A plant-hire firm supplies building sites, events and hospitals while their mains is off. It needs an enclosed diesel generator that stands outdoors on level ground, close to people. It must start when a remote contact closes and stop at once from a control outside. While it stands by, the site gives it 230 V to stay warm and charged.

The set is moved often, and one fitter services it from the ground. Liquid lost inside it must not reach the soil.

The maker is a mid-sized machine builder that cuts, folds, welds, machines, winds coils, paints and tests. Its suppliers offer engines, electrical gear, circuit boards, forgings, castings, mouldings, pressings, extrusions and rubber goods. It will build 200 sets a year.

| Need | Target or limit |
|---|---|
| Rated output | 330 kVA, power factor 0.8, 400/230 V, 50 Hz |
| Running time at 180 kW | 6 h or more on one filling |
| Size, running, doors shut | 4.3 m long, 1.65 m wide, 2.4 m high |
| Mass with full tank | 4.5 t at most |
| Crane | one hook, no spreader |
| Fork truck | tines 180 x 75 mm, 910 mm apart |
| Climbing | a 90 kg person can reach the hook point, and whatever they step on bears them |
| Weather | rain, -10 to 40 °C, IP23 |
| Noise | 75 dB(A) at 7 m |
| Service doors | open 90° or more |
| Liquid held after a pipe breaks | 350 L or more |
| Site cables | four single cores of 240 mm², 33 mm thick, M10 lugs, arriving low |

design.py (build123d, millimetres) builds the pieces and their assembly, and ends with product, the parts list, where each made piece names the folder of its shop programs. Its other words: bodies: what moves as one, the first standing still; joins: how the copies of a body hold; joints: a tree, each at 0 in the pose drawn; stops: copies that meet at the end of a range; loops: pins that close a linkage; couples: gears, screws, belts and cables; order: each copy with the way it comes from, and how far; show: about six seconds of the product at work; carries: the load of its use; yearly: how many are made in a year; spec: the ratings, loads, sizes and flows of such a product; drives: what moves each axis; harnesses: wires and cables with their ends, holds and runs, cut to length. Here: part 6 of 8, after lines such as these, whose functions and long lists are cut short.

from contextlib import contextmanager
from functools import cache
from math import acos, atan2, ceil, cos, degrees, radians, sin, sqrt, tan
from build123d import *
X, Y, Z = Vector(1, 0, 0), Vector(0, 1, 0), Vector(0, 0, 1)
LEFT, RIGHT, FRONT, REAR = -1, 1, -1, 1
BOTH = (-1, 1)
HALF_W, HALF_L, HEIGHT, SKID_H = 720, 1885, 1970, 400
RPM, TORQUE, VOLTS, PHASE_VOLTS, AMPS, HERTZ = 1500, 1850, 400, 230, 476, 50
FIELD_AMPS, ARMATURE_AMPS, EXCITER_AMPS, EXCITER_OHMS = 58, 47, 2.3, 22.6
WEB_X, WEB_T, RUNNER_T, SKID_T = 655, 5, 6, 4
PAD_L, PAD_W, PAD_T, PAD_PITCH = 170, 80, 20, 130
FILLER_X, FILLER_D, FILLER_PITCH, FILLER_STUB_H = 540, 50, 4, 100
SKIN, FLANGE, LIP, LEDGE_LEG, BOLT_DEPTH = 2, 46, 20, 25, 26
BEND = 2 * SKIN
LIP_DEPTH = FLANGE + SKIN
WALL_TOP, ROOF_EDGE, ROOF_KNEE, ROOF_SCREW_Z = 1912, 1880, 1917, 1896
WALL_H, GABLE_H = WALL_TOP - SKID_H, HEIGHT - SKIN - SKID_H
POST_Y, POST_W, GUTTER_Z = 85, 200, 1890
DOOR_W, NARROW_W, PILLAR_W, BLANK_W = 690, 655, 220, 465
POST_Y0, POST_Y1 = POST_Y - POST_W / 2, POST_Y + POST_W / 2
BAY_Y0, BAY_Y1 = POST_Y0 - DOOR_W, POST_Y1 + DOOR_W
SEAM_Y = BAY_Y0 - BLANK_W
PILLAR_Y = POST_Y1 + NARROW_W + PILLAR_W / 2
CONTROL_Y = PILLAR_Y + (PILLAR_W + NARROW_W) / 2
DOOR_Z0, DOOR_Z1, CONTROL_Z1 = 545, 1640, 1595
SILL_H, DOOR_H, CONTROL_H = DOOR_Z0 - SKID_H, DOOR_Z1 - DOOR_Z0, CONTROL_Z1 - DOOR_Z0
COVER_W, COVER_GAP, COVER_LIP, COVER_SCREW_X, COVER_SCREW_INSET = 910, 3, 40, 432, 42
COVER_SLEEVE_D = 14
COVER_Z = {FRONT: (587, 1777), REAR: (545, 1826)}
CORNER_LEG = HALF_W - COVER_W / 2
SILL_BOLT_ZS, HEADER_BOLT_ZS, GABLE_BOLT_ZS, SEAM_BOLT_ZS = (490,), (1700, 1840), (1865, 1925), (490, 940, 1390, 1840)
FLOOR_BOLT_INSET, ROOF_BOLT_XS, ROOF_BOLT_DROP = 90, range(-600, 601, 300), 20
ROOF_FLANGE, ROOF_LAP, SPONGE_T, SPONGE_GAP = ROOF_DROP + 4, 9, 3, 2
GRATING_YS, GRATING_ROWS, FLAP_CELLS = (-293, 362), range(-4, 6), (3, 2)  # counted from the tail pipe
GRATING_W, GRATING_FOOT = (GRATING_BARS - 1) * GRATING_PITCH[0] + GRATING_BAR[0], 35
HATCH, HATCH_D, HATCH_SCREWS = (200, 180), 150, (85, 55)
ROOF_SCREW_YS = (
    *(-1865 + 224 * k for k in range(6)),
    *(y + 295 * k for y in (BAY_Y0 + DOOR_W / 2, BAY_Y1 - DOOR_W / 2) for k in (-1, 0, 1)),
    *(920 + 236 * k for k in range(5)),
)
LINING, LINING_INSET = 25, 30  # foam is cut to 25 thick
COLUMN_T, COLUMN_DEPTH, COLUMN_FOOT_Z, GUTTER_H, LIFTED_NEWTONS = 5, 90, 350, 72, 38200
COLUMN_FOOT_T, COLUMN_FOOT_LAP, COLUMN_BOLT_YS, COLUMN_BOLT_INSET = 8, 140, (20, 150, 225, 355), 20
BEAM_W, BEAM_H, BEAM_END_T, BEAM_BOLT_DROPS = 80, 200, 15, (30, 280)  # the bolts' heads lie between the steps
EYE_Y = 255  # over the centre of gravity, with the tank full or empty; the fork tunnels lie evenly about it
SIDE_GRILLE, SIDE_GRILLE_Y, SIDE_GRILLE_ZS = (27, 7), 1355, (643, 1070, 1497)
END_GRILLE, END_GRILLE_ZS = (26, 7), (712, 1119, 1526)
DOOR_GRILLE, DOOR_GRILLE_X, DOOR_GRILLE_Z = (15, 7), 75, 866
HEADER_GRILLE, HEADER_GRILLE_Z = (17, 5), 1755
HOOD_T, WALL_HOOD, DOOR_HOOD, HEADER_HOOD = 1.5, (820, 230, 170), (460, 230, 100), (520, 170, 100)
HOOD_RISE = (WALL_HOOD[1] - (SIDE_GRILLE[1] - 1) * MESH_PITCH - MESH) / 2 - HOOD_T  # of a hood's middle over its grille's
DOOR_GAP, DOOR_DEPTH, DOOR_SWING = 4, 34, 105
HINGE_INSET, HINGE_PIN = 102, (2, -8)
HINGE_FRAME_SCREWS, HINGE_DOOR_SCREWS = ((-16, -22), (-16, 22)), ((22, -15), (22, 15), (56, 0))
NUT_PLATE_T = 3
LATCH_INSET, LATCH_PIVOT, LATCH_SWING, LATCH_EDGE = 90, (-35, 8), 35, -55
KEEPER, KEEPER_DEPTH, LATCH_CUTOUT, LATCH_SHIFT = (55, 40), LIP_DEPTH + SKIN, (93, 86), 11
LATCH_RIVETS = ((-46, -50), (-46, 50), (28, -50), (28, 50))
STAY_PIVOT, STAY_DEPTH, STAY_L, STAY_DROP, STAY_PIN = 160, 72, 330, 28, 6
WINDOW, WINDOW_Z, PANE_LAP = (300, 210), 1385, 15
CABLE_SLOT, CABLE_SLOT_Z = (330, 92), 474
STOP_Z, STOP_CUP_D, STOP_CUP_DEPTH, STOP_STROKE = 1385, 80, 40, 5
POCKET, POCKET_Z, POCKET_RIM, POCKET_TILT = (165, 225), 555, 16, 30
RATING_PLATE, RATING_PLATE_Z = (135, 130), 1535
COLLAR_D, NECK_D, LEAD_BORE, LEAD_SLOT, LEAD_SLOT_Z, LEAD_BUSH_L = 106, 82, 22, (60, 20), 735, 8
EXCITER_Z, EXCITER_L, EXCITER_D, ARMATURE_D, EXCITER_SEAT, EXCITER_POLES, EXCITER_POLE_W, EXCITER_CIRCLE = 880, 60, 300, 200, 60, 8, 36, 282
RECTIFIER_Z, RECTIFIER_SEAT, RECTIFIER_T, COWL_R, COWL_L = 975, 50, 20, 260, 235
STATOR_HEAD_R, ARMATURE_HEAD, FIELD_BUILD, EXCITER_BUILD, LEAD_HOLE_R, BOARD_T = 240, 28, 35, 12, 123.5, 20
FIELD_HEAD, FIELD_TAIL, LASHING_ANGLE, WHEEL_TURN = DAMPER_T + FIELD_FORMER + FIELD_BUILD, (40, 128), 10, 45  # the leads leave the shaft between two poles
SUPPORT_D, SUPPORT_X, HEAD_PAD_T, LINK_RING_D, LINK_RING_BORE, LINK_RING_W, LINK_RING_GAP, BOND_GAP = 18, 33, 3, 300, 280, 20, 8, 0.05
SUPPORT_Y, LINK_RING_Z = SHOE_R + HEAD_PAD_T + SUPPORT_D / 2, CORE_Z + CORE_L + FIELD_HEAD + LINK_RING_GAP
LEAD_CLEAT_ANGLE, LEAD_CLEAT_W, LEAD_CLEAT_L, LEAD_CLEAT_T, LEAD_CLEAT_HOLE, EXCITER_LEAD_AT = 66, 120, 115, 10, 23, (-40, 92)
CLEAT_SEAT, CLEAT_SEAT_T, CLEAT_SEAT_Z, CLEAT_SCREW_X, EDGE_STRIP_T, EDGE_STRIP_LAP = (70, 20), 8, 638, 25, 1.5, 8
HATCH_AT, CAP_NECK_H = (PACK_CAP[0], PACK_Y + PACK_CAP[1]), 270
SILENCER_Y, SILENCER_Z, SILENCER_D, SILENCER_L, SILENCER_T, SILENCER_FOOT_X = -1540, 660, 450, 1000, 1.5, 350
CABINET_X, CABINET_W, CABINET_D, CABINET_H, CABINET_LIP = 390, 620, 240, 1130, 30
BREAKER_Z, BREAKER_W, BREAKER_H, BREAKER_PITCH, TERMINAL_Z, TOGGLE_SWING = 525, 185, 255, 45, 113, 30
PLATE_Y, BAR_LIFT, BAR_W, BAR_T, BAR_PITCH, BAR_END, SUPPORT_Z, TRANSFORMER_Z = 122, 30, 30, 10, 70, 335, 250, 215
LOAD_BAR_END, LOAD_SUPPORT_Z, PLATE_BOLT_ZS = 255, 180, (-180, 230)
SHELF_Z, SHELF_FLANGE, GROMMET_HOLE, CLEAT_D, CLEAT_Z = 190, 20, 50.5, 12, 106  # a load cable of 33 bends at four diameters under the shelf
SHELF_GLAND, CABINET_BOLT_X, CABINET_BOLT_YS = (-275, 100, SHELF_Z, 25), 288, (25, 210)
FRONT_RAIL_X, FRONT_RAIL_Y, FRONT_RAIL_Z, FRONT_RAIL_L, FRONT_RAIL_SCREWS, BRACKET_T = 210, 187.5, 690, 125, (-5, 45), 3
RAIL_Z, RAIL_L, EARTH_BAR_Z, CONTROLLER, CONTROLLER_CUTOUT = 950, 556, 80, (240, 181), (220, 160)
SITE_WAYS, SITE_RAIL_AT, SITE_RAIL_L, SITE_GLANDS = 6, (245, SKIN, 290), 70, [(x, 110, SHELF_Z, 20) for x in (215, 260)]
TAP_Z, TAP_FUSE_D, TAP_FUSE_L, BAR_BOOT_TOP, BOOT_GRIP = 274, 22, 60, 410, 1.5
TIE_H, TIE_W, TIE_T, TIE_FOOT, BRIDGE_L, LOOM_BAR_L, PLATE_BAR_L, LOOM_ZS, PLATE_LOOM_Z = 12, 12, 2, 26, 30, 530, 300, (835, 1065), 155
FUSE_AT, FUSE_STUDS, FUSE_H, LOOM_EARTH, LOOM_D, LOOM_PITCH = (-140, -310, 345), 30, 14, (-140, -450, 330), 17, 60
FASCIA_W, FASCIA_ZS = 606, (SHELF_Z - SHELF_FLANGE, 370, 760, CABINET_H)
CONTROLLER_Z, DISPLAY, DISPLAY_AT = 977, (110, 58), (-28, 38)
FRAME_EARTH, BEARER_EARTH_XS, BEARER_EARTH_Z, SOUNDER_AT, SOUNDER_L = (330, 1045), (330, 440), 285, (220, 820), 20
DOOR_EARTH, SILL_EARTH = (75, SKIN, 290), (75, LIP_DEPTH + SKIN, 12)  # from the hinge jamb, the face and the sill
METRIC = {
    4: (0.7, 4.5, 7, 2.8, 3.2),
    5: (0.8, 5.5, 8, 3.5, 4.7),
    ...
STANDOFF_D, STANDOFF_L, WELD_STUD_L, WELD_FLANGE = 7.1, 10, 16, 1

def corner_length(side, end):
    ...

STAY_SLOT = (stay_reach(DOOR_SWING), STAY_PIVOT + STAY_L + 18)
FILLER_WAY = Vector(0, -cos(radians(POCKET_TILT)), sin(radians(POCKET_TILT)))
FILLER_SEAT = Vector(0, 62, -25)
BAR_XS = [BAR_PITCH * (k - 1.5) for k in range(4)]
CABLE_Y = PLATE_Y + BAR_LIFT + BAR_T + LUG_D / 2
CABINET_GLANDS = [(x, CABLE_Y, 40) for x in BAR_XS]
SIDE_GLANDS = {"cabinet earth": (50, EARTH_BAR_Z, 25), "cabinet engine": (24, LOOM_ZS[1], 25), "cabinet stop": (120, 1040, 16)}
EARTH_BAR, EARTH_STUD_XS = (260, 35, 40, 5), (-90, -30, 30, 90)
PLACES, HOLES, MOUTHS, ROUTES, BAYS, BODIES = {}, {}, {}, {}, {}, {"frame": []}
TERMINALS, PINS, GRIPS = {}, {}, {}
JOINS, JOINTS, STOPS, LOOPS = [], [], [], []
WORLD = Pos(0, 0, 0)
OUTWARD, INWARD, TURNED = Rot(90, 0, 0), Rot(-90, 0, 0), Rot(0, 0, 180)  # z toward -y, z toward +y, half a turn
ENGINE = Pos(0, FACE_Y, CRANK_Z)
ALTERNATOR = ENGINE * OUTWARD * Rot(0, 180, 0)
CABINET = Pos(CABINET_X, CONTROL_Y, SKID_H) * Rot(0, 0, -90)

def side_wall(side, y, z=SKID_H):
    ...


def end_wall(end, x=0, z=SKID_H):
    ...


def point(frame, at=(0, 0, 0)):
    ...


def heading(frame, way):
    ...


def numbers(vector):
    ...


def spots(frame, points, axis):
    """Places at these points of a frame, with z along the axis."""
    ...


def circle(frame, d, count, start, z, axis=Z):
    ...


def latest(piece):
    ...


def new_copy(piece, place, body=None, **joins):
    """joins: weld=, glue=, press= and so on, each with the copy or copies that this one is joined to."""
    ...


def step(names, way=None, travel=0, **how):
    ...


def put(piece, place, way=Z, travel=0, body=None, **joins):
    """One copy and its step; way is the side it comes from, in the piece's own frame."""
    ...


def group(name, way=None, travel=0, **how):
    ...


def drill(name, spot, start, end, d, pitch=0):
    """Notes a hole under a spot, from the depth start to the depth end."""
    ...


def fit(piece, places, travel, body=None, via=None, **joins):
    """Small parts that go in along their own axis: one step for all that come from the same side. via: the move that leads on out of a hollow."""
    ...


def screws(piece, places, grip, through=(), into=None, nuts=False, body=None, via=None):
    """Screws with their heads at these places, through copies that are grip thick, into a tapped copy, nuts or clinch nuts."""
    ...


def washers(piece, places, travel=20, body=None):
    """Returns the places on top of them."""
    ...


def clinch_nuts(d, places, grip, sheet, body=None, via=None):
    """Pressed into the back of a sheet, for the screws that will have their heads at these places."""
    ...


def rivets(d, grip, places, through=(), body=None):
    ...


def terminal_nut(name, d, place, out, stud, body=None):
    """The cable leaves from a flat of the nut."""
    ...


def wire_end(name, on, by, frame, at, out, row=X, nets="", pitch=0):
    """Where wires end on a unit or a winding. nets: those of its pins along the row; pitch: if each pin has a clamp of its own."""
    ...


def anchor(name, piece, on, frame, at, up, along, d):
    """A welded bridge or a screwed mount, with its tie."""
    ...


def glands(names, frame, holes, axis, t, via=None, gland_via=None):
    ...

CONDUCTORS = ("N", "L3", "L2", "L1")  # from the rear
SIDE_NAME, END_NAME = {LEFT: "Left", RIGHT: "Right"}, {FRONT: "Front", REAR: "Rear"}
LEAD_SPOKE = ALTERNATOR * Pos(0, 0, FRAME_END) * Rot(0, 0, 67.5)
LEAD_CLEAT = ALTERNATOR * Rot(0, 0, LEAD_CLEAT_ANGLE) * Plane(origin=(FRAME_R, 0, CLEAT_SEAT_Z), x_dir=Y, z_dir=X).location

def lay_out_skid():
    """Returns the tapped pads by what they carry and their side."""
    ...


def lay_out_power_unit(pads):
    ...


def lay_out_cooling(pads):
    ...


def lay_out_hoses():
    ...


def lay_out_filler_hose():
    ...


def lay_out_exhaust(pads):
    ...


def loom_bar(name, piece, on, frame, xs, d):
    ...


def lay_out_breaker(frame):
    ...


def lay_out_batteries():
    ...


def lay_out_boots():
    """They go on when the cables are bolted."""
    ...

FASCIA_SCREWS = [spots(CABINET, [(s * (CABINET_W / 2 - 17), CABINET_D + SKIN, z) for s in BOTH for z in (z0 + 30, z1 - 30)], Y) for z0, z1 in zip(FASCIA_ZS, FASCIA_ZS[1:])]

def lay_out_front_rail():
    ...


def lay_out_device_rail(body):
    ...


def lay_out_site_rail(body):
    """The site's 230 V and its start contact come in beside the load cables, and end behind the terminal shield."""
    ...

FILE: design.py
def lay_out_cabinet():
    with group("cabinet", X, 400):
        body = put("Cabinet body", CABINET)
        clinch_nuts(6, sum(FASCIA_SCREWS, []), 2 * SKIN, body)
        shelf = put("Cable shelf", CABINET * Pos(0, SKIN, SHELF_Z) * INWARD, Y, SHELF_Z + 10, weld=body)
        put("Cleat bar", CABINET * Pos(-FASCIA_W / 2, CABINET_D - SKIN - CLEAT_D / 2, CLEAT_Z) * Plane.YZ.location, -Y, SHELF_Z, weld=body)
        floor = put("Cabinet floor", CABINET, -Z, 30, weld=body)
        loom_bar("low", "Loom bar", body, CABINET * Pos(0, SKIN, LOOM_ZS[0]), range(240, -241, -LOOM_PITCH), 14)
        loom_bar("high", "Loom bar", body, CABINET * Pos(0, SKIN, LOOM_ZS[1]), range(255, -166, -LOOM_PITCH), 14)
        put("Cabinet top", CABINET * Pos(0, 0, CABINET_H - SKIN), Z, 30, weld=body)
        for k in range(2):
            anchor(f"neutral {k + 1}", "Cabinet bridge", body, CABINET, (SKIN - CABINET_W / 2, SHELF_GLAND[1], 665 - 230 * k), X, Z, 17)
            anchor(f"wall {k + 1}", "Cabinet bridge", body, CABINET, (CABINET_W / 2 - SKIN, 130, FRONT_RAIL_Z + 110 - 220 * k), -X, Y, 10)
        anchor("wall 3", "Cabinet bridge", body, CABINET, (CABINET_W / 2 - SKIN, 130, 470), -X, Z, 7)
        anchor("back", "Cabinet bridge", body, CABINET, (SITE_RAIL_AT[0], SKIN, 560), Y, Z, 9)
        for k in range(4):
            anchor(f"side {k + 1}", "Cabinet bridge", body, CABINET, (CABINET_W / 2, 190, 900 - 270 * k), X, Z, 6)
        glands([f"cabinet {name}" for name in CONDUCTORS], CABINET, [(x, y, CABINET_H, d) for x, y, d in CABINET_GLANDS], Z, SKIN)
        glands(SIDE_GLANDS, CABINET, [(CABINET_W / 2, *hole) for hole in SIDE_GLANDS.values()], X, SKIN, via=X * 60)
        glands(["shelf"], CABINET, [SHELF_GLAND], Z, SKIN, via=-Y * 60, gland_via=(X - Y / 2) * 200)
        fit("Cable grommet", [CABINET * Pos(x, CABLE_Y, SHELF_Z) for x in BAR_XS], 20, via=X * 150, snap=shelf)
        frame = CABINET * Pos(0, SKIN, EARTH_BAR_Z)
        with group("earth bar", X, 300):
            bar = put("Earth bar", frame)
            for x, name in zip(EARTH_STUD_XS, ("neutral stud", None, None, "earth bar")):
                screws("Hex bolt M10x25", spots(frame, [(x, 35, 0)], -Y), 5, [bar], nuts=True)
                if name:
                    terminal_nut(name, 10, frame * Pos(x, 40 + METRIC[10][4], 0) * INWARD, (Y * -x).normalized(), latest("Hex bolt M10x25"))
        screws("Hex bolt M8x20", spots(frame, [(s * 155, 5, 0) for s in BOTH], Y), 5 + SKIN, [bar, body], nuts=True)
        lay_out_device_rail(body)
        lay_out_site_rail(body)
        with group("breaker plate", X, 300):
            plate = lay_out_breaker(CABINET * Pos(0, PLATE_Y, BREAKER_Z))
        screws("Hex bolt M8x16", spots(CABINET, [(a * 200, 2 * SKIN, BREAKER_Z + z) for a in BOTH for z in PLATE_BOLT_ZS], Y), 2 * SKIN, [plate, body], nuts=True)
        lay_out_front_rail()
    for s in BOTH:
        heads = spots(CABINET, [(s * CABINET_BOLT_X, y, 3) for y in CABINET_BOLT_YS], Z)
        screws("Hex bolt M8x16", heads, 3, [floor], "Plinth-1", via=heading(CABINET, (Y - X * s) * CABINET_D))


def lay_out_taps():
    """The incoming phases are live with the breaker off: each has a boot, and a fuse where the sensing wire leaves it."""
    frame = CABINET * Pos(0, PLATE_Y, BREAKER_Z)
    for k, (name, x) in enumerate(zip(CONDUCTORS[1:], BAR_XS[1:]), 2):
        step([new_copy("Bar boot", frame * Pos(x, 0, 0), press=f"Bar lug-{k}")], path=[(0, 0, 165), (150, 0, 0)])
        tap = frame * Pos(x, BAR_LIFT + BAR_T, TAP_Z) * INWARD
        if x > 0:
            drill(latest("Inner busbar" if x < BAR_PITCH else "Outer busbar"), tap, 0, BAR_T, 6, 1)
        wire_end(f"sense {name}", put("Tap fuse", tap, Z, 100), "ferrule", tap, (0, 9.5, TAP_FUSE_L - 15), Y)


def lay_out_fascias():
    for piece, z, places in zip(("Terminal shield", "Breaker fascia"), FASCIA_ZS, FASCIA_SCREWS):
        sheet = put(piece, CABINET * Pos(0, CABINET_D, z), Y, 150)
        screws("Button screw M6x16", washers("Washer M6", places) if piece == "Terminal shield" else places, 2 * SKIN, [sheet])


def lay_out_controller():
    """The controller is clipped into its fascia on the bench, and plugged in from behind before the fascia is screwed on."""
    frame = CABINET * Pos(0, CABINET_D + SKIN, CONTROLLER_Z)
    with group("controller fascia", X, 150):
        sheet = put("Controller fascia", CABINET * Pos(0, CABINET_D, FASCIA_ZS[2]))
        hole = CABINET * Pos(SOUNDER_AT[0], CABINET_D + SKIN, SOUNDER_AT[1]) * INWARD
        drill(sheet, hole, -1, SKIN + 1, 22.5)  # 22 mm hole
        wire_end("sounder", put("Sounder", hole, Z, 60), "ferrule", hole, -Z * SOUNDER_L, -Z, X, "ALARM 0V", 8)
        put("Sounder nut", hole * Pos(0, 0, -SKIN) * Rot(180, 0, 0), Z, 60)
        step([new_copy("Controller", frame, snap=sheet), new_copy("Controller display", frame * Pos(DISPLAY_AT[0], 7, DISPLAY_AT[1]) * INWARD)], X, 200)
    screws("Button screw M6x16", FASCIA_SCREWS[2], 2 * SKIN, [sheet])
    for s, name, nets in (
        (1, "controller", "0V CONTROL ARMED RUN_COIL START_COIL CHARGE TRIP_COIL ALARM OIL HOT FUEL COMMON CAN_H CAN_L REMOTE COMMON"),
        (-1, "meter", "V1 - V2 - V3 - N - I1 I2 I3 I0"),
    ):
        wire_end(name, "Controller-1", f"pluggable 5.08 {len(nets.split())}", frame, (s * (CONTROLLER_CUTOUT[0] - 1) / 2, -28, 0), X * s, Z, nets)


def lay_out_lifting_frame():
    columns, x = {}, HALF_W - COLUMN_DEPTH - COLUMN_FOOT_T
    for side in BOTH:
        with group(f"{SIDE_NAME[side]} column", Z, 1700):
            columns[side] = put("Lifting column", side_wall(side, POST_Y))
            foot = put("Column foot", Pos(side * (x + COLUMN_FOOT_T / 2), 0, 0), -X * side, 50, weld=columns[side])
        screws("Hex bolt M12x25", spots(WORLD, [(side * x, y, COLUMN_FOOT_Z) for y in COLUMN_BOLT_YS], -X * side), COLUMN_FOOT_T, [foot])
    seats = {side: side_wall(side, POST_Y, GUTTER_Z - COLUMN_T) * Pos(0, COLUMN_DEPTH + BEAM_END_T, 0) * OUTWARD for side in BOTH}
    with group("lifting beam", Z, 200):
        gutter = put("Gutter", Pos(0, POST_Y, GUTTER_Z))
        beam = put("Lifting beam", Pos(0, POST_Y, GUTTER_Z - COLUMN_T - BEAM_H / 2) * Plane.YZ.location, -Y, 50, weld=gutter)
        eye = put("Lifting eye", Pos(0, POST_Y, GUTTER_Z), -Z, 300, weld=[beam, gutter])
        floor = put("Well floor", Pos(0, EYE_Y, GUTTER_Z - COLUMN_T), Z, 100, weld=[gutter, eye])
        put("Well wall", Pos(0, EYE_Y, GUTTER_Z), Z, 100, weld=[gutter, floor])
        ends = {side: put("Beam end", seat, -Y, 250, weld=[beam, gutter]) for side, seat in seats.items()}
    for side, seat in seats.items():
        heads = spots(seat, [(s * PAD_PITCH / 2, -drop, BEAM_END_T + COLUMN_T) for s in BOTH for drop in BEAM_BOLT_DROPS], Z)
        screws("Hex bolt M12x20", heads, COLUMN_T, [columns[side]], ends[side])
    return columns


DOORS = {  # side, middle, width and height of the opening, side of the hinges, the panel that carries them, seal, lining
    "Left front door": (LEFT, BAY_Y0 + DOOR_W / 2, DOOR_W, DOOR_H, RIGHT, "Left panel-1", "Door seal", "Vented door lining"),
    "Left rear door": (LEFT, POST_Y1 + DOOR_W / 2, DOOR_W, DOOR_H, LEFT, "Rear left corner-1", "Door seal", "Vented door lining"),
    "Right front door": (RIGHT, BAY_Y0 + DOOR_W / 2, DOOR_W, DOOR_H, LEFT, "Right panel-1", "Door seal", "Plain door lining"),
    "Right rear door": (RIGHT, POST_Y1 + NARROW_W / 2, NARROW_W, DOOR_H, RIGHT, "Pillar-1", "Narrow door seal", "Narrow door lining"),
    "Control door": (RIGHT, CONTROL_Y, NARROW_W, CONTROL_H, RIGHT, "Rear right corner-1", "Control door seal", None),
}


def hinged_on(panel):
    return [door for door in DOORS if DOORS[door][5] == panel]


def hinge_places(door):
    side, y, w, h, hand = DOORS[door][:5]
    return [side_wall(side, y, DOOR_Z0) * Pos(hand * w / 2, 0, z) * Rot(0, 90 + 90 * hand, 0) for z in (HINGE_INSET, h - HINGE_INSET)]


def stay_place(door, reach, depth=0, z=0):
    """So far from the hinge jamb and from the face, at the height of the stay track's underside."""
    side, y, w, h, hand = DOORS[door][:5]
    return side_wall(side, y, DOOR_Z0) * Pos(hand * (w / 2 - reach), depth, h - STAY_DROP + z)


def earth_stud(name, on, at, out, travel, body=None):
    """On the control door or its sill: the strap that bonds them lies between two nuts."""
    reach, depth, z = at
    place = side_wall(RIGHT, CONTROL_Y + NARROW_W / 2 - reach, DOOR_Z0 + z) * Pos(0, depth, 0) * INWARD
    stud = put("Weld stud M6", place, Z, travel, body, weld=on)
    put("Nut M6", place * Pos(0, 0, WELD_FLANGE), Z, 22, body)
    terminal_nut(name, 6, place * Pos(0, 0, WELD_FLANGE + METRIC[6][4]), out, stud, body)


def hinge_screws(place, pattern):
    return spots(place, [(x, -3, z) for x, z in pattern], -Y)


def nut_plate(piece, place, pattern, panel, body=None):
    plate = put(piece, place, Y, 120, body, weld=panel)
    for spot in hinge_screws(place, pattern):
        drill(panel, spot, 2, 4 + SKIN, METRIC[5][1])
        drill(plate, spot, 3 + SKIN, 3 + SKIN + NUT_PLATE_T, 5, METRIC[5][0])


def roof_screws(side, y0, y1):
    return spots(WORLD, [(side * (HALF_W + SKIN), y, ROOF_SCREW_Z) for y in ROOF_SCREW_YS if min(y0, y1) < y < max(y0, y1)], X * side)


def cover_screws(side, end):
    z0, z1 = COVER_Z[end]
    zs = (z0 + COVER_SCREW_INSET, (z0 + z1) / 2, z1 - COVER_SCREW_INSET)
    return spots(WORLD, [(side * COVER_SCREW_X, end * (HALF_L + 3), z) for z in zs], Y * end)


def wall_nuts(panel, side, y0, y1):
    """A side panel's clinch nuts for the roof, and its nut plates for the hinges that it carries."""
    clinch_nuts(6, roof_screws(side, y0, y1), 2 * SKIN, panel, via=-X * side * FLANGE)
    for door in hinged_on(panel):
        for place in hinge_places(door):
            nut_plate("Jamb nut plate", place, HINGE_FRAME_SCREWS, panel)


def fit_keeper(door, panel):
    side, y, w, h, hand = DOORS[door][:5]
    put("Latch keeper", side_wall(side, y, DOOR_Z0) * Pos(hand * (BEND + (KEEPER[0] - w) / 2), KEEPER_DEPTH, h / 2) * INWARD, Z, 100, weld=panel)


def fit_hoods(piece, size, middles, panel, body=None):
    """Hoods stitch-welded behind a panel's grilles, and their linings."""
    places = [middle * Pos(0, SKIN + size[2], HOOD_RISE - size[1] / 2) * TURNED for middle in middles]
    hoods = [put(piece, place, -Y, 150, body, weld=panel) for place in places]
    for place, name in zip(places, hoods):
        put(f"{piece} lining", place * Pos(0, HOOD_T, size[1] / 2), Z, 150, body, glue=name)


def line(piece, middle, panel):
    put(piece, middle * Pos(0, SKIN, 0), Y, 200, glue=panel)


def floor_bolts(frame, xs, panel, rail, clear=Y * FLANGE):
    screws("Hex bolt M8x16", spots(frame, [(x, BOLT_DEPTH, SKIN) for x in xs], Z), SKIN, [panel], rail, via=heading(frame, clear))


def seam_bolts(frame, zs, way, through, into=None, grip=2 * SKIN):
    """Through the flanges of two panels; way is the side of the heads, along the wall."""
    screws("Hex bolt M8x16", spots(frame, [(way * SKIN, BOLT_DEPTH, z - SKID_H) for z in zs], X * way), grip, through, into, nuts=not into, via=heading(frame, Y * FLANGE))


def lay_out_corner(side, end):
    length = corner_length(side, end)
    middle = side_wall(side, end * (HALF_L - length / 2))
    gable = end_wall(end, side * (HALF_W - CORNER_LEG / 2))
    piece = f"{END_NAME[end]} {SIDE_NAME[side].lower()} corner"
    with group(piece, X * side, 400):
        panel = put(piece, end_wall(end, side * HALF_W))
        wall_nuts(panel, side, end * HALF_L, end * (HALF_L - length))
        place = end_wall(end, side * COVER_W / 2, sum(COVER_Z[end]) / 2) * Rot(0, 90 - 90 * side * end, 0)
        clinch_nuts(6, cover_screws(side, end), 3 + LIP_DEPTH + SKIN, put(f"{END_NAME[end]} cover ledge", place, Y, 50, weld=panel))
        for door in hinged_on(panel):
            low, high = hinge_places(door)
            put(f"{door} ledge", Pos((high.position - low.position) / 2) * low, Y, 50, weld=panel)
        if end == FRONT:
            line("Corner lining", middle * Pos(0, 0, WALL_H / 2), panel)
        elif side == LEFT:
            fit_hoods("Wall hood", WALL_HOOD, [side_wall(side, SIDE_GRILLE_Y, z) for z in SIDE_GRILLE_ZS], panel)
            line("Intake lining", middle * Pos(0, 0, WALL_H / 2), panel)
        put("Gable lining", gable * Pos(0, SKIN, WALL_H / 2), Y, 60, glue=panel)
    reach = length / 2 - FLOOR_BOLT_INSET
    clear = Vector(0, WALL_HOOD[2], 50) if (side, end) == (LEFT, REAR) else Y * 110
    floor_bolts(middle, (-reach, 0, reach) if reach > 0 else (0,), panel, f"{SIDE_NAME[side]} cap-1", clear)
    floor_bolts(gable, (0,), panel, f"End member-{1 + (end == FRONT)}")
    return panel


def lay_out_bay(door, sill_piece="Sill", header_piece="Header"):
    """The sill and header of a door opening."""
    side, y, w = DOORS[door][:3]
    frame = side_wall(side, y)
    if sill_piece == "Control sill":
        with group(sill_piece, X * side, 100):
            low = put(sill_piece, frame)
            earth_stud("sill stud", low, SILL_EARTH, Z, 30)
            put("Slot flap", frame * Pos(0, SKIN, CABLE_SLOT_Z - SKID_H) * INWARD, Z, 60, glue=low)
    else:
        low = put(sill_piece, frame, -Y, 100)
    floor_bolts(frame, [s * (w / 2 - FLOOR_BOLT_INSET) for s in BOTH], low, f"{SIDE_NAME[side]} cap-1")
    with group(f"header over {low}", X * side, 150):
        vented = header_piece != "Control header"
        high = put(header_piece, side_wall(side, y, DOOR_Z1 if vented else CONTROL_Z1))
        put("Stay track", stay_place(door, sum(STAY_SLOT) / 2), Y, 50, weld=high)
        wall_nuts(high, side, y - w / 2, y + w / 2)
        if vented:
            fit_hoods("Header hood", HEADER_HOOD, [side_wall(side, y, HEADER_GRILLE_Z)], high)
    BAYS[door] = low, high
    return BAYS[door]

def lay_out_pillar():
    panel = put("Pillar", side_wall(RIGHT, PILLAR_Y))
    fit_keeper("Control door", panel)
    wall_nuts(panel, RIGHT, PILLAR_Y - PILLAR_W / 2, PILLAR_Y + PILLAR_W / 2)
    frame = side_wall(RIGHT, PILLAR_Y, RATING_PLATE_Z) * OUTWARD
    corners = [(a * (RATING_PLATE[0] / 2 - 8), b * (RATING_PLATE[1] / 2 - 8), 1) for a in BOTH for b in BOTH]
    rivets(3, 3, spots(frame, corners, Z), [put("Rating plate", frame, Z, 30), panel])
    frame = side_wall(RIGHT, PILLAR_Y, STOP_Z) * OUTWARD
    unit = [new_copy("Stop cup", frame), new_copy("Stop button", frame * Pos(0, 0, 12 + STOP_STROKE - STOP_CUP_DEPTH), "stop button")]
    step(unit, X, 120)
    screws("Button screw M5x12", circle(frame, STOP_CUP_D + 13, 3, 90, 2), 2 + SKIN, [unit[0], panel], nuts=True)
    wire_end("stop button", unit[0], "ferrule", frame, -Z * (STOP_CUP_DEPTH + 45), -Z, Y, "CONTROL ARMED", 10)
    JOINTS.append({"name": "stop button", "type": "slide", "on": "frame", "moves": "stop button", "at": frame.position, "axis": -X, "range": [0, STOP_STROKE], "holds_by": unit})
    STOPS.extend({"joint": "stop button", "at": depth, "between": unit} for depth in (0, STOP_STROKE))
    frame = side_wall(RIGHT, PILLAR_Y, POCKET_Z)
    corners = [(a * (POCKET[0] - POCKET_RIM) / 2, -3, b * (POCKET[1] - POCKET_RIM) / 2) for a in BOTH for b in BOTH]
    screws("Button screw M5x12", spots(frame, corners, -Y), 3 + SKIN, [put("Filler pocket", frame, -Y, 150), panel], nuts=True)
    (mouth,) = spots(frame, [FILLER_SEAT + FILLER_WAY * 16], FILLER_WAY)
    put("Filler cap", mouth, Z, 120, "filler cap")
    joint = {"name": "filler cap", "type": "screw", "on": "frame", "moves": "filler cap", "at": mouth.position, "axis": heading(mouth, Z)}
    JOINTS.append({**joint, "pitch": FILLER_PITCH, "range": [0, 1080], "comes_out": True})
    return panel


def lay_out_side_wall(side, column):
    def bolt_bay(bay, y, way, jamb_panel, into=None):
        for rail, zs in zip(bay, (SILL_BOLT_ZS, HEADER_BOLT_ZS)):
            seam_bolts(side_wall(side, y), zs, way * side, [rail, jamb_panel], into)

    corner = lay_out_corner(side, FRONT)
    frame = side_wall(side, SEAM_Y + BLANK_W / 2)
    with group(f"{SIDE_NAME[side]} panel", X * side, 100):
        blank = put(f"{SIDE_NAME[side]} panel", frame)
        wall_nuts(blank, side, SEAM_Y, BAY_Y0)
        line("Panel lining", frame * Pos(0, 0, WALL_H / 2), blank)
    floor_bolts(frame, [s * (BLANK_W / 2 - FLOOR_BOLT_INSET) for s in BOTH], blank, f"{SIDE_NAME[side]} cap-1")
    for zs, bulkhead in ((SEAM_BOLT_ZS[:-1], f"Bulkhead wing-{1 + (side == RIGHT)}"), (SEAM_BOLT_ZS[-1:], "Bulkhead top-1")):
        seam_bolts(side_wall(side, SEAM_Y), zs, FRONT * side, [corner, blank, bulkhead], grip=3 * SKIN)
    bay = lay_out_bay(f"{SIDE_NAME[side]} front door")
    bolt_bay(bay, BAY_Y0, REAR, blank)
    with group(f"{SIDE_NAME[side]} post", X * side, 100):
        post = put("Step post", side_wall(side, POST_Y))
        for end in BOTH:
            fit_keeper(f"{SIDE_NAME[side]} {END_NAME[end].lower()} door", post)
    bolt_bay(bay, POST_Y0, FRONT, post, column)
    if side == LEFT:
        bay = lay_out_bay("Left rear door")
        bolt_bay(bay, POST_Y1, REAR, post, column)
    else:
        bay = lay_out_bay("Right rear door", "Narrow sill", "Narrow header")
        bolt_bay(bay, POST_Y1, REAR, post, column)
        with group("pillar", X, 200):
            pillar = lay_out_pillar()
        floor_bolts(side_wall(side, PILLAR_Y), (-85, 85), pillar, "Right cap-1")
        bolt_bay(bay, PILLAR_Y - PILLAR_W / 2, FRONT, pillar)
        bay = lay_out_bay("Control door", "Control sill", "Control header")
        bolt_bay(bay, PILLAR_Y + PILLAR_W / 2, REAR, pillar)
    bolt_bay(bay, HALF_L - corner_length(side, REAR), FRONT, lay_out_corner(side, REAR))


def lay_out_end_wall(end):
    for piece, z, zs in (("sill", SKID_H, SILL_BOLT_ZS), ("header", COVER_Z[end][1], GABLE_BOLT_ZS)):
        rail = put(f"{END_NAME[end]} {piece}", end_wall(end, 0, z), -Y, 100)
        for side in BOTH:
            seam_bolts(end_wall(end, side * COVER_W / 2), zs, side * end, [rail, f"{END_NAME[end]} {SIDE_NAME[side].lower()} corner-1"])
    floor_bolts(end_wall(end), (-250, 250), f"{END_NAME[end]} sill-1", f"End member-{1 + (end == FRONT)}")


def lay_out_grating():
    frames = [Pos(0, SILENCER_Y + y + end * SKID_T, WALL_TOP) * Rot(0, 0, 90 + 90 * end) for end, y in zip(BOTH, GRATING_YS)]
    with group("outlet grating", Z, 150):
        grating = put("Outlet grating", Pos(0, SILENCER_Y, HEIGHT - SKIN))
        bearers = [put("Grating bearer", frame, -Y, 50, weld=grating) for frame in frames]
    for end, frame, bearer in zip(BOTH, frames, bearers):
        for side in BOTH:
            head = spots(frame, [(-end * side * (HALF_W - BOLT_DEPTH), GRATING_FOOT - 14, SKID_T)], Z)
            screws("Hex bolt M8x16", head, SKID_T + SKIN, [bearer, f"Front {SIDE_NAME[side].lower()} corner-1"], nuts=True, via=-Y * end * 50)


def lay_out_roof():
    hatch = Pos(*HATCH_AT, HEIGHT + SPONGE_GAP)
    hatch_screws = spots(hatch, [(a * HATCH_SCREWS[0], b * HATCH_SCREWS[1], SKIN) for a in BOTH for b in BOTH], Z)
    for end, gutter, seam, inner_piece in ((FRONT, POST_Y0, BAY_Y0, "Middle roof"), (REAR, POST_Y1, BAY_Y1, "Well roof")):
        piece, middle = f"{END_NAME[end]} roof", (seam + end * HALF_L) / 2
        with group(piece, Z, 150):
            outer = put(piece, Pos(0, middle, HEIGHT))
            if end == FRONT:
                clinch_nuts(6, hatch_screws, 2 * SKIN + SPONGE_GAP, outer)
            seal = put("Roof seal", Pos(0, seam + end * SPONGE_GAP / 2, HEIGHT) * Rot(0, 0, 90 - 90 * end) * OUTWARD, Z, 50, glue=outer)
            inner = put(inner_piece, Pos(0, (gutter + seam) / 2, HEIGHT) * Rot(0, 0, 90 + 90 * end), Y, 100)
            heads = spots(WORLD, [(x, seam + SPONGE_GAP / 2 + SKIN, HEIGHT - ROOF_BOLT_DROP) for x in ROOF_BOLT_XS], Y)
            screws("Hex bolt M8x16", heads, 2 * SKIN + SPONGE_GAP, [outer, seal, inner], nuts=True)
            line(f"{piece} lining", Pos(0, seam - 165 if end == FRONT else middle, HEIGHT) * INWARD, outer)
            line(f"{inner_piece} lining", Pos(0, (gutter + seam) / 2, HEIGHT) * INWARD, inner)
            if end == REAR:
                put("Well seal", Pos(0, POST_Y, HEIGHT - SKIN - SPONGE_T), -Z, 100, glue=inner)
        for side in BOTH:
            screws("Button screw M6x16", roof_screws(side, seam, end * HALF_L), SKIN, [outer])
            screws("Button screw M6x16", roof_screws(side, seam, gutter), SKIN, [inner])
    gasket = put("Hatch gasket", Pos(*HATCH_AT, HEIGHT), Z, 30, glue="Front roof-1")
    screws("Button screw M6x16", hatch_screws, SKIN + SPONGE_GAP, [put("Roof hatch", hatch, Z, 30), gasket])


def lay_out_cover(end):
    piece = f"{END_NAME[end]} cover"
    with group(piece, Y * end, 200):
        cover = put(piece, end_wall(end, 0, COVER_Z[end][0] + COVER_GAP))
        if end == FRONT:
            line("Front cover lining", end_wall(end, 0, sum(COVER_Z[end]) / 2), cover)
        else:
            fit_hoods("Wall hood", WALL_HOOD, [end_wall(end, 0, z) for z in END_GRILLE_ZS], cover)
            for z0, z1 in zip(END_GRILLE_ZS, END_GRILLE_ZS[1:]):
                line("Rear cover lining", end_wall(end, 0, (z0 + z1) / 2 + HOOD_RISE), cover)
    places = cover_screws(LEFT, end) + cover_screws(RIGHT, end)
    for place in places:
        drill(cover, place, 2, 4 + SKIN, COVER_SLEEVE_D + 1)
    fit("Cover washer", [place * Pos(0, 0, -3) for place in places], 60)
    screws("Button screw M6x60", places, 3 + LIP_DEPTH)


def lay_out_door(piece):
    side, y, w, h, hand, _, seal_piece, lining_piece = DOORS[piece]
    frame, door = side_wall(side, y, DOOR_Z0), piece.lower()
    latch, stay = f"{door} latch", f"{door} stay"
    latch_place = frame * Pos(hand * (DOOR_GAP + LATCH_INSET - w / 2), 0, h / 2) * Rot(0, 90 - 90 * hand, 0)
    seal = put(seal_piece, frame * Pos(0, LIP_DEPTH, h / 2), -Y, 100, glue=BAYS[piece])
    with group(door, X * side, 200):
        leaf = put(piece, frame * Pos(0, 0, DOOR_GAP), body=door)
        put("Stay bracket", stay_place(piece, STAY_PIVOT, 0, -3.5), Y, 100, door, weld=leaf)
        for place in hinge_places(piece):
            nut_plate("Door nut plate", place, HINGE_DOOR_SCREWS, leaf, door)
        if side == LEFT:
            fit_hoods("Door hood", DOOR_HOOD, [frame * Pos(hand * DOOR_GRILLE_X, 0, DOOR_GRILLE_Z - DOOR_Z0)], leaf, door)
        if lining_piece:
            place = frame * Pos(0, SKIN + LINING / 2, h / 2) * Rot(0, 0, 90 - 90 * hand) * Pos(0, -LINING / 2, 0)
            put(lining_piece, place, Y * hand, 150, door, glue=leaf)
        else:
            earth_stud("door stud", leaf, DOOR_EARTH, -Z, 100, door)
            window = frame * Pos(0, SKIN, WINDOW_Z - DOOR_Z0) * INWARD
            put("Window pane", window * Pos(0, 0, 2), Z, 100, door, glue=put("Window gasket", window, Z, 100, door, glue=leaf))
        put("Stay bar", stay_place(piece, STAY_PIVOT + STAY_L / 2, STAY_DEPTH, -3.5), Z, 50, stay)
        rivets(STAY_PIN, 5.5, [stay_place(piece, STAY_PIVOT, STAY_DEPTH)], body=door)
    for place in hinge_places(piece):
        plate, strap = new_copy("Hinge plate", place), new_copy("Hinge strap", place, door)
        step([plate, strap], X * side, 30)
        screws("Button screw M5x12", hinge_screws(place, HINGE_FRAME_SCREWS), 3, [plate])
        screws("Button screw M5x12", hinge_screws(place, HINGE_DOOR_SCREWS), 3, [strap], body=door)
    slider = stay_place(piece, STAY_PIVOT + STAY_L, STAY_DEPTH, SKIN)
    pin = put(f"Rivet {STAY_PIN}x5.5", slider, Z, 12, stay)
    pan, paddle = new_copy("Latch pan", latch_place, door), new_copy("Latch paddle", latch_place, latch)
    lock = new_copy("Latch lock", latch_place * Pos(50, -2, 0) * OUTWARD, door)
    step([pan, paddle, lock], path=[numbers(heading(latch_place, X * LATCH_SHIFT)), (100 * side, 0, 0)])
    rivets(4, 4, spots(latch_place, [(x, -2, z) for x, z in LATCH_RIVETS], -Y), [pan, leaf], door)
    hinge = {"name": door, "type": "hinge", "on": "frame", "moves": door, "at": point(hinge_places(piece)[0], HINGE_PIN), "axis": Z * hand}
    JOINTS.append({**hinge, "range": [0, DOOR_SWING], "after": {latch: LATCH_SWING}, "holds_by": "hand"})
    hinge = {"name": latch, "type": "hinge", "on": door, "moves": latch, "at": point(latch_place, LATCH_PIVOT), "axis": -Z * hand}
    JOINTS.append({**hinge, "range": [0, LATCH_SWING], "holds_by": [pan, paddle]})
    JOINTS.append({"name": stay, "type": "hinge", "on": door, "moves": stay, "at": stay_place(piece, STAY_PIVOT, STAY_DEPTH).position, "axis": Z})
    LOOPS.append({"between": ["frame", stay], "type": "slot", "at": slider.position, "axis": Z, "along": Y})
    track = f"Stay track-{list(DOORS).index(piece) + 1}"
    STOPS.extend([{"joint": door, "at": 0, "between": [leaf, seal]}, {"joint": door, "at": DOOR_SWING, "between": [pin, track]}])
    STOPS.extend({"joint": latch, "at": angle, "between": [paddle, pan]} for angle in (0, LATCH_SWING))


def lay_out():
    pads = lay_out_skid()
    lay_out_batteries()
    lay_out_cabinet()
    lay_out_power_unit(pads)
    lay_out_boots()
    lay_out_taps()
    lay_out_fascias()
    lay_out_cooling(pads)
    lay_out_hoses()
    lay_out_exhaust(pads)
    for side, column in lay_out_lifting_frame().items():
        lay_out_side_wall(side, column)
    lay_out_filler_hose()
    lay_out_controller()
    for end in BOTH:
        lay_out_end_wall(end)
    lay_out_grating()
    lay_out_roof()
    for end in BOTH:
        lay_out_cover(end)
    for door in DOORS:
        lay_out_door(door)


lay_out()

# ---------------------------------------------------------------- wiring
# Supplies and loads:
# 400/230 V 476 A from the stator over the studs to the incoming bars, breaker and outgoing bars.
#   Leads and sheathed cables are single cores of 240 mm2 in silicone for 180 C, which bear 600 A when spaced in free air.
#   The controller measures the bars through a fuse of 6 A on each and the sensing breaker, and through three current transformers (2.5 mm2).
#   The regulator takes 230 V from studs L1 and N and gives the exciter field 2.3 A. The rotating bridge gives the poles 65 V 58 A.
# 24 V from two batteries in series: 70 mm2 through the isolator to the starter (450 A for seconds), back through the engine block.
#   Charging alternator 28 V 45 A: 16 mm2 to the starter's stud. From there a fuse of 15 A and the control breaker feed the cabinet.
#   Three relays switch the starter's own relay (2 A), the engine control unit (6 A) and the breaker's shunt trip (1 A).
#   The stop button's two contacts, in series, feed the coils of the first two (0.3 A), which the controller switches to 0 V.
#   When they open, both relays drop whatever the controller does; it sees the feed go, and trips the breaker.
#   Oil pressure switch, coolant switch, level sender and sounder: 1 mm2 to the controller. Engine control unit: a screened pair.
# 230 V 6 A from the site while the set stands by: gland in the cable shelf, site terminals, mains breaker, charger and block heater.
#   The site's start contact has the gland and the terminals beside these, and a pair to the controller.
# Earth: 120 mm2 from the star point to the earth bar, and from it and the alternator to the skid, whose outer bosses take the site's earth.
COLOURS = {
    "brown": "L1 V1 I1 SITE_L AUX_L",
    "black": "L2 V2 I2 0V COMMON F- FIELD-",
    "grey": "L3 V3 I3",
    "blue": "N I0 SITE_N AUX_N",
    "green-yellow": "PE",
    "red": "+24V FEED CONTROL F+ FIELD+",
    "orange": "ARMED START RUN TRIP",
    "violet": "START_COIL RUN_COIL TRIP_COIL ALARM",
    "white": "CHARGE OIL HOT FUEL REMOTE",
    "yellow": "CAN_H",
    "green": "CAN_L",
}
NET_COLOUR = {net: colour for colour, nets in COLOURS.items() for net in nets.split()}


def harness(name, after, runs, wires=(), cables=()):
    """A run goes from end or hold to end or hold, with the free lengths and leading points between them.

    wires, cables: size or kind, amps, nets, and the ends that these link in turn. A wire takes the next free pin of its net, or shares the last.
    """
    stops = [stop for run in runs for stop in (run["via"] if isinstance(run, dict) else run)]
    ends, holds = ({key: table[key] for key in stops if key in table} for table in (TERMINALS, GRIPS))
    free = {}

    def pin(end, net):
        pins = free.setdefault((end, net), [str(k) for k, own in enumerate(PINS.get(end) or [net], 1) if own == net])
        return pins.pop(0) if pins[1:] else pins[0]

    links = [(size, amps, net, a, b) for size, amps, nets, *chain in wires for net in nets.split() for a, b in zip(chain, chain[1:])]
    wires = [[net, f"{a}.{pin(a, net)}", f"{b}.{pin(b, net)}", f"{size} {NET_COLOUR.get(net, 'black')}", amps] for size, amps, net, a, b in links]
    cables = [{"kind": kind, "from": a, "to": b, "cores": [[net, pin(a, net), pin(b, net), NET_COLOUR[net], amps] for net in nets.split()]} for kind, amps, nets, a, b in cables]
    return {"name": name, "after": after, "ends": ends, "holds": holds, "runs": runs, "wires": wires, "cables": cables}


def covered(cover, *run):
    return {"via": run, "cover": cover}


def single_cable(name, net, size, amps, *run, after="Air cleaner-1"):
    return harness(name, after, [run], [(size, amps, net, run[0], run[-1])])


def past(frame, *at):
    return numbers(point(frame, at))


def lashing(angle):
    """Glass tape round the link ring and a wire in its bore, varnished with the coils. The angle counts from the shaft's slot."""
    name, ray = f"lashing {angle % 360}", ALTERNATOR * Rot(0, 0, angle)
    GRIPS[name] = {"by": "tape", "on": "Link ring-1", "at": past(ray, 0, LINK_RING_BORE / 2 - 3.5, LINK_RING_Z + LINK_RING_W * 0.7), "along": numbers(heading(ray, X))}
    return name


def power_cables():
    for name in CONDUCTORS:
        (_, y0, z0), (x1, y1, z1) = (GRIPS[f"{where} {name}"]["at"] for where in ("box", "cabinet"))
        arch = [(CABINET_X - 65, y0, z0 + 120), (CABINET_X - 55, y1, z1 + 20), ((CABINET_X - 55 + x1) / 2, y1, z1 + 150)]
        run = f"stud {name}", 136, f"box {name}", 980, *arch, f"cabinet {name}", 223, f"bar {name}"
        yield harness(f"Power {name}", "Air cleaner-1", [run], cables=[("1x240 silicone cable", AMPS, name, run[0], run[-1])])
    yield single_cable("Battery link", "+12V", "70 mm2 flex", 45, "outer minus", 300, (-420, 910, 470), "inner plus")
    yield single_cable("Battery plus", "+24V", "70 mm2 flex", 45, "outer plus", 250, (-560, 555, 490), (-520, 570, 570), "isolator in")
    yield single_cable("Starter plus", "+24V", "70 mm2 flex", 45, "isolator out", 555, (-490, 330, 660), (-420, 230, 880), "starter")
    yield single_cable("Battery minus", "0V", "70 mm2 flex", 45, "inner minus", 555, (-235, 520, 430), (-215, 300, 480), "engine block")
    yield single_cable("Frame earth", "PE", "120 mm2 flex", 0, "alternator frame", 205, "skid at alternator")
    yield single_cable("Cabinet earth", "PE", "120 mm2 flex", 0, "earth bar", 230, "cabinet earth", 240, "skid at cabinet")
    yield single_cable("Neutral link", "PE", "120 mm2 flex", 0, "star point", 265, "neutral 1", 231, "neutral 2", 245, "shelf", 245, "neutral stud", after="@breaker plate")
    yield single_cable("Door bond", "PE", "6 mm2 flex", 0, "sill stud", 320, (670, 1600, 710), "door stud", after=latest("Latch pan"))


def alternator_wiring():
    for name, rise, length, *points in (
        ("N", 67, 175, (142, 365, 705)),
        ("L3", 70, 220, (155, 378, 672)),
        ("L2", 67, 268, (146, 335, 682), (160, 385, 620)),
        ("L1", 70, 335, (110, 340, 682), (128, 370, 625), (152, 380, 530)),
    ):
        run = f"stator {name}", rise, f"cleat {name}", length, *(past(ALTERNATOR, *at) for at in points), f"lead {name}"
        yield single_cable(f"Stator lead {name}", name, "240 mm2 silicone", AMPS, *run, after="Stator winding-1")
    runs = [("supply L1", 125, "box end", 140, "regulator supply"), ("supply N", 310, "box end")]
    yield harness("Regulator supply", latest("Stud lug"), runs, [("1.5 mm2 silicone", 1.2, net, f"supply {net}", "regulator supply") for net in ("L1", "N")])

    GRIPS["exciter fork"] = {"at": past(LEAD_SPOKE, LEAD_HOLE_R, 0, 25), "along": numbers(Y)}
    way_in = "regulator output", 135, "box wall", 260, past(LEAD_CLEAT, *EXCITER_LEAD_AT, CLEAT_SEAT_T + LEAD_CLEAT_T / 2), "spoke", 105, "exciter fork"
    tails = {"F+": "Exciter coil 1 in", "F-": f"Exciter coil {EXCITER_POLES} out"}
    runs = [covered("sleeve", *way_in), *(("exciter fork", 65, tail) for tail in tails.values())]
    for tail in tails.values():
        TERMINALS[tail]["after"] = latest("Exciter coil")
    yield harness("Exciter leads", "@exciter field", runs, [("1.5 mm2 silicone", EXCITER_AMPS, net, "regulator output", tail) for net, tail in tails.items()])

    for k in range(1, EXCITER_POLES):  # the poles are wound left and right by turns
        run = f"Exciter coil {k} out", 85, f"Exciter coil {k + 1} in"
        yield single_cable(f"Exciter link {k}", f"EXCITER_{k}", "1.5 mm2 silicone", EXCITER_AMPS, *run, after=latest("Exciter coil"))
    for k in range(1, 4):
        run = f"Field coil {k} out", 56, lashing(90 * k - LASHING_ANGLE), 48, lashing(90 * k + LASHING_ANGLE), 56, f"Field coil {k + 1} in"
        yield single_cable(f"Field link {k}", f"FIELD_{k}", "10 mm2 silicone", FIELD_AMPS, *run, after="Link ring-1")
    for pole in ("plus", "minus"):
        net = "FIELD+" if pole == "plus" else "FIELD-"
        yield single_cable(f"Varistor {pole}", net, "1 mm2 silicone", 0, f"varistor {pole}", 34, f"{pole} bolt", after=latest("Reverse diode"))
        for phase in "UVW":
            yield single_cable(f"Armature {phase} {pole}", phase, "6 mm2 silicone", 34, f"{pole} tail {phase}", 70, f"{pole} diode {phase}", after="@rectifier")
        TERMINALS[f"{pole} plate"]["after"] = "@rectifier"
    GRIPS["shaft end"] = {"at": past(ALTERNATOR, 0, 0, RECTIFIER_Z + 10), "along": numbers(Y)}
    GRIPS["shaft slot"] = {"by": "Lead bush-1", "at": past(PLACES["Lead bush"][0], 0, 0, LEAD_BUSH_L / 2), "along": numbers(Z)}
    runs = [
        covered("sleeve", "shaft end", 295, past(ALTERNATOR, 0, 0, LEAD_SLOT_Z + 20), "shaft slot"),
        *((f"{pole} plate", 58, "shaft end") for pole in ("plus", "minus")),
        ("shaft slot", 119, lashing(LASHING_ANGLE), 56, "Field coil 1 in"),
        ("shaft slot", 119, lashing(-LASHING_ANGLE), 56, "Field coil 4 out"),
    ]
    wires = [("10 mm2 silicone", FIELD_AMPS, *link) for link in (("FIELD+", "plus plate", "Field coil 1 in"), ("FIELD-", "minus plate", "Field coil 4 out"))]
    yield harness("Field leads", "Circlip-1", runs, wires)


def panel_loom():
    runs = [
        ("low 1", *(stop for k in range(2, 10) for stop in (LOOM_PITCH, f"low {k}"))),
        covered("braid", "low 4", 305, past(CABINET, 102, 24, RAIL_Z), "high 5"),
        ("high 5", 2 * LOOM_PITCH, "high 7"),
        covered("braid", "low 9", 320, past(CABINET, -230, 120, 690), "plate 4"),
        ("plate 4", BAR_PITCH, "plate 3", BAR_PITCH, "plate 2", BAR_PITCH, "plate 1"),
        covered("braid", "low 1", 365, past(CABINET, 270, 130, 900), "controller"),
        covered("braid", "low 9", 365, past(CABINET, -270, 130, 900), "meter"),
        ("low 1", 255, "sounder"),
        ("low 2", 140, "power below"),
        ("low 1", 120, "signals below"),
        ("low 2", 105, "stop below"),
        ("low 3", 105, "mains below"),
        ("low 3", 110, "start relay below"),
        ("low 5", 100, "run relay below"),
        ("low 4", 100, "trip relay below"),
        ("low 8", 70, "charger below"),
        ("high 5", 110, "start relay above"),
        ("high 5", 90, "run relay above"),
        ("high 7", 170, "trip relay above"),
        covered("braid", "low 1", 145, "wall 1"),
        ("wall 1", 125, "control breaker above"),
        ("wall 1", 140, "mains breaker above"),
        covered("braid", "low 1", 340, "wall 2"),
        ("wall 2", 125, "control breaker below"),
        ("wall 2", 175, "sensing breaker below"),
        ("high 7", 130, "charger above"),
        covered("braid", "low 2", 305, "back", 245, "remote above"),
        ("plate 4", 130, "sense N"),
        *((f"plate {k}", 61, f"transformer {k}") for k in (1, 2, 3)),
        ("plate 4", 120, "shunt trip"),
    ]
    fine, medium, heavy = "1 mm2 flex", "1.5 mm2 flex", "2.5 mm2 flex"
    wires = [
        (heavy, 10, "FEED", "power below", "control breaker below"),
        (heavy, 5, "FEED 0V", "power below", "charger below"),
        (heavy, 10, "CONTROL", "control breaker above", "stop below"),
        (fine, 1, "CONTROL", "stop below", "controller"),
        (fine, 0.1, "ARMED", "stop below", "controller"),
        (fine, 0.2, "ARMED", "stop below", "start relay below", "run relay below"),
        (fine, 1, "0V", "power below", "controller"),
        (fine, 0.2, "CHARGE OIL HOT FUEL COMMON", "signals below", "controller"),
        (medium, 6, "CONTROL", "stop below", "start relay above", "run relay above"),
        (medium, 2, "START", "start relay above", "power below"),
        (medium, 6, "RUN", "run relay above", "power below"),
        (medium, 1, "CONTROL", "run relay above", "trip relay above"),
        (fine, 1, "TRIP", "trip relay above", "shunt trip"),
        (fine, 1, "0V", "shunt trip", "power below"),
        *((fine, 0.1, f"{name.upper()}_COIL", "controller", f"{name} relay below") for name in ("start", "run", "trip")),
        (fine, 0.1, "0V", "power below", "trip relay below"),
        (fine, 0.1, "ALARM", "controller", "sounder"),
        (fine, 0.1, "0V", "sounder", "power below"),
        (heavy, 0, "PE", "remote above", "mains below"),
        (medium, 4.4, "AUX_L AUX_N", "mains below", "mains breaker above", "charger above"),
        (medium, 0.1, "N", "sense N", "meter"),
        *((heavy, 4, f"I{k}", f"transformer {k}", "meter") for k in (1, 2, 3)),
        (heavy, 4, "I0", "transformer 1", "transformer 2", "transformer 3", "meter"),
    ]
    cables = [
        ("2x0.5 screened cable", 0.1, "CAN_H CAN_L", "signals below", "controller"),
        ("2x0.75 cable", 0.1, "REMOTE COMMON", "remote above", "controller"),
        ("3x1 cable", 0.1, "V1 V2 V3", "sensing breaker below", "meter"),  # sheathed among the 24 V wires
    ]
    return harness("Panel loom", "Sensing breaker-1", runs, wires, cables)


def sensing_leads():
    """From the fuses on the bars straight to their breaker, in sleeves and away from the loom."""
    GRIPS["sensing fork"] = {"at": past(CABINET, BAR_XS[-1] + 40, 212, 765), "along": numbers(Y)}
    runs = [covered("sleeve", f"sense L{k}", length, "sensing fork") for k, length in ((1, 51), (2, 125), (3, 197))]
    runs.append(covered("sleeve", "sensing fork", 54, "sensing breaker above"))
    return harness("Sensing leads", latest("Tap fuse"), runs, [("1.5 mm2 flex 600 V", 0.1, f"L{k}", f"sense L{k}", "sensing breaker above") for k in (1, 2, 3)])


def engine_loom():
    GRIPS["charging fork"] = {"at": past(ENGINE, -325, -970, 95), "along": numbers(Y)}
    GRIPS["cabinet fork"] = {"at": numbers(Vector(GRIPS["cabinet engine"]["at"]) - Y * 50), "along": numbers(Y)}
    for name in ("mains", "signals", "power"):  # the ferrules go on behind the gland
        TERMINALS[f"{name} above"]["fitted_in_place"] = True
    runs = [
        ("mains above", 115, "high 2", LOOM_PITCH, "high 1", 66, "cabinet engine"),
        ("signals above", 130, "high 1"),
        ("power above", 125, "cabinet engine"),
        covered("braid", "cabinet engine", 50, "cabinet fork", 400, "box front", 270, "stator", 320, "housing"),
        covered("braid", "housing", 225, "block corner", 270, "right 1", 181, "right 2", 181, "right 3", 181, "right 4", 181, "right 5", 225, "coolant switch"),
        covered("braid", "right 3", 325, "control unit"),
        ("right 4", 340, "block heater"),
        covered("braid", "housing", 290, "block rear", 280, "left 1", 145, "left 2", 300, past(ENGINE, -215, -500, 170), "left 3", 310, "left 4", 140, "charging fork"),
        ("left 1", 110, "fuse out"),
        ("left 2", 120, "fuse in"),
        ("left 2", 110, "loom earth"),
        ("left 2", 180, "starter feed"),
        ("left 2", 190, "starter relay"),
        covered("braid", "left 3", 255, "oil pressure switch"),
        ("charging fork", 150, "charging output"),
        ("charging fork", 155, "charging field"),
        covered("braid", "cabinet fork", 260, "side 1", 271, "side 2", 271, "side 3", 271, "side 4", 280, "skid 1", 291, "skid 2", 175, "skid 3", 335, "level sender"),
    ]
    wires = [
        ("16 mm2 silicone", 45, "+24V", "charging output", "starter feed"),
        ("2.5 mm2 silicone", 10, "+24V", "starter feed", "fuse in"),
        ("2.5 mm2 silicone", 10, "FEED", "fuse out", "power above"),
        ("2.5 mm2 silicone", 10, "0V", "loom earth", "power above"),
        ("1.5 mm2 silicone", 2, "START", "power above", "starter relay"),
        ("1.5 mm2 silicone", 6, "RUN 0V", "power above", "control unit"),
        ("1 mm2 silicone", 0.2, "CHARGE", "signals above", "charging field"),
        *(("1 mm2 silicone", 0.1, " ".join(PINS[end]), "signals above", end) for end in ("oil pressure switch", "coolant switch", "level sender")),
    ]
    cables = [("2x0.5 screened cable", 0.1, "CAN_H CAN_L", "signals above", "control unit"), ("3x1.5 cable", 4.4, "AUX_L AUX_N PE", "mains above", "block heater")]
    return harness("Engine loom", "Air cleaner-1", runs, wires, cables)


HARNESSES = [
    *power_cables(),
    *alternator_wiring(),
    panel_loom(),
    sensing_leads(),
    harness("Site supply", "Sensing breaker-1", [("site above", 205, "wall 3", 210, "mains breaker below")], cables=[("2x1.5 cable", 6, "SITE_L SITE_N", "site above", "mains breaker below")]),
    engine_loom(),
    harness("Stop cable", "@pillar", [("stop above", 180, "cabinet stop", 205, "stop button")], cables=[("2x1.5 cable", 0.3, "CONTROL ARMED", "stop above", "stop button")]),
]

# ---------------------------------------------------------------- parts list
CREAM, BLACK, MACHINE_GREY, CABINET_GREY = "#d8d3b8 paint", "#15181e paint", "#2e3338 paint", "#c5c7c4 paint"
MADE = [  # material, finish, pieces
    ("mild steel S235", BLACK, "Left web, Right web, Left cap, Right cap, Runner, Nose strap, Stiffener, Fork tunnel, Tank rail, End member, Bearer, Plinth, Tapped pad"),
    ("mild steel S235", BLACK, "Tank trough, Tank end, Tank baffle, Tank lid, Front floor, Weld socket, Earth boss, Filler stub, Battery tray, Battery divider, Battery strap"),
    ("steel DC01", CREAM, "Front left corner, Front right corner, Rear left corner, Rear right corner, Left panel, Right panel, Step post, Pillar"),
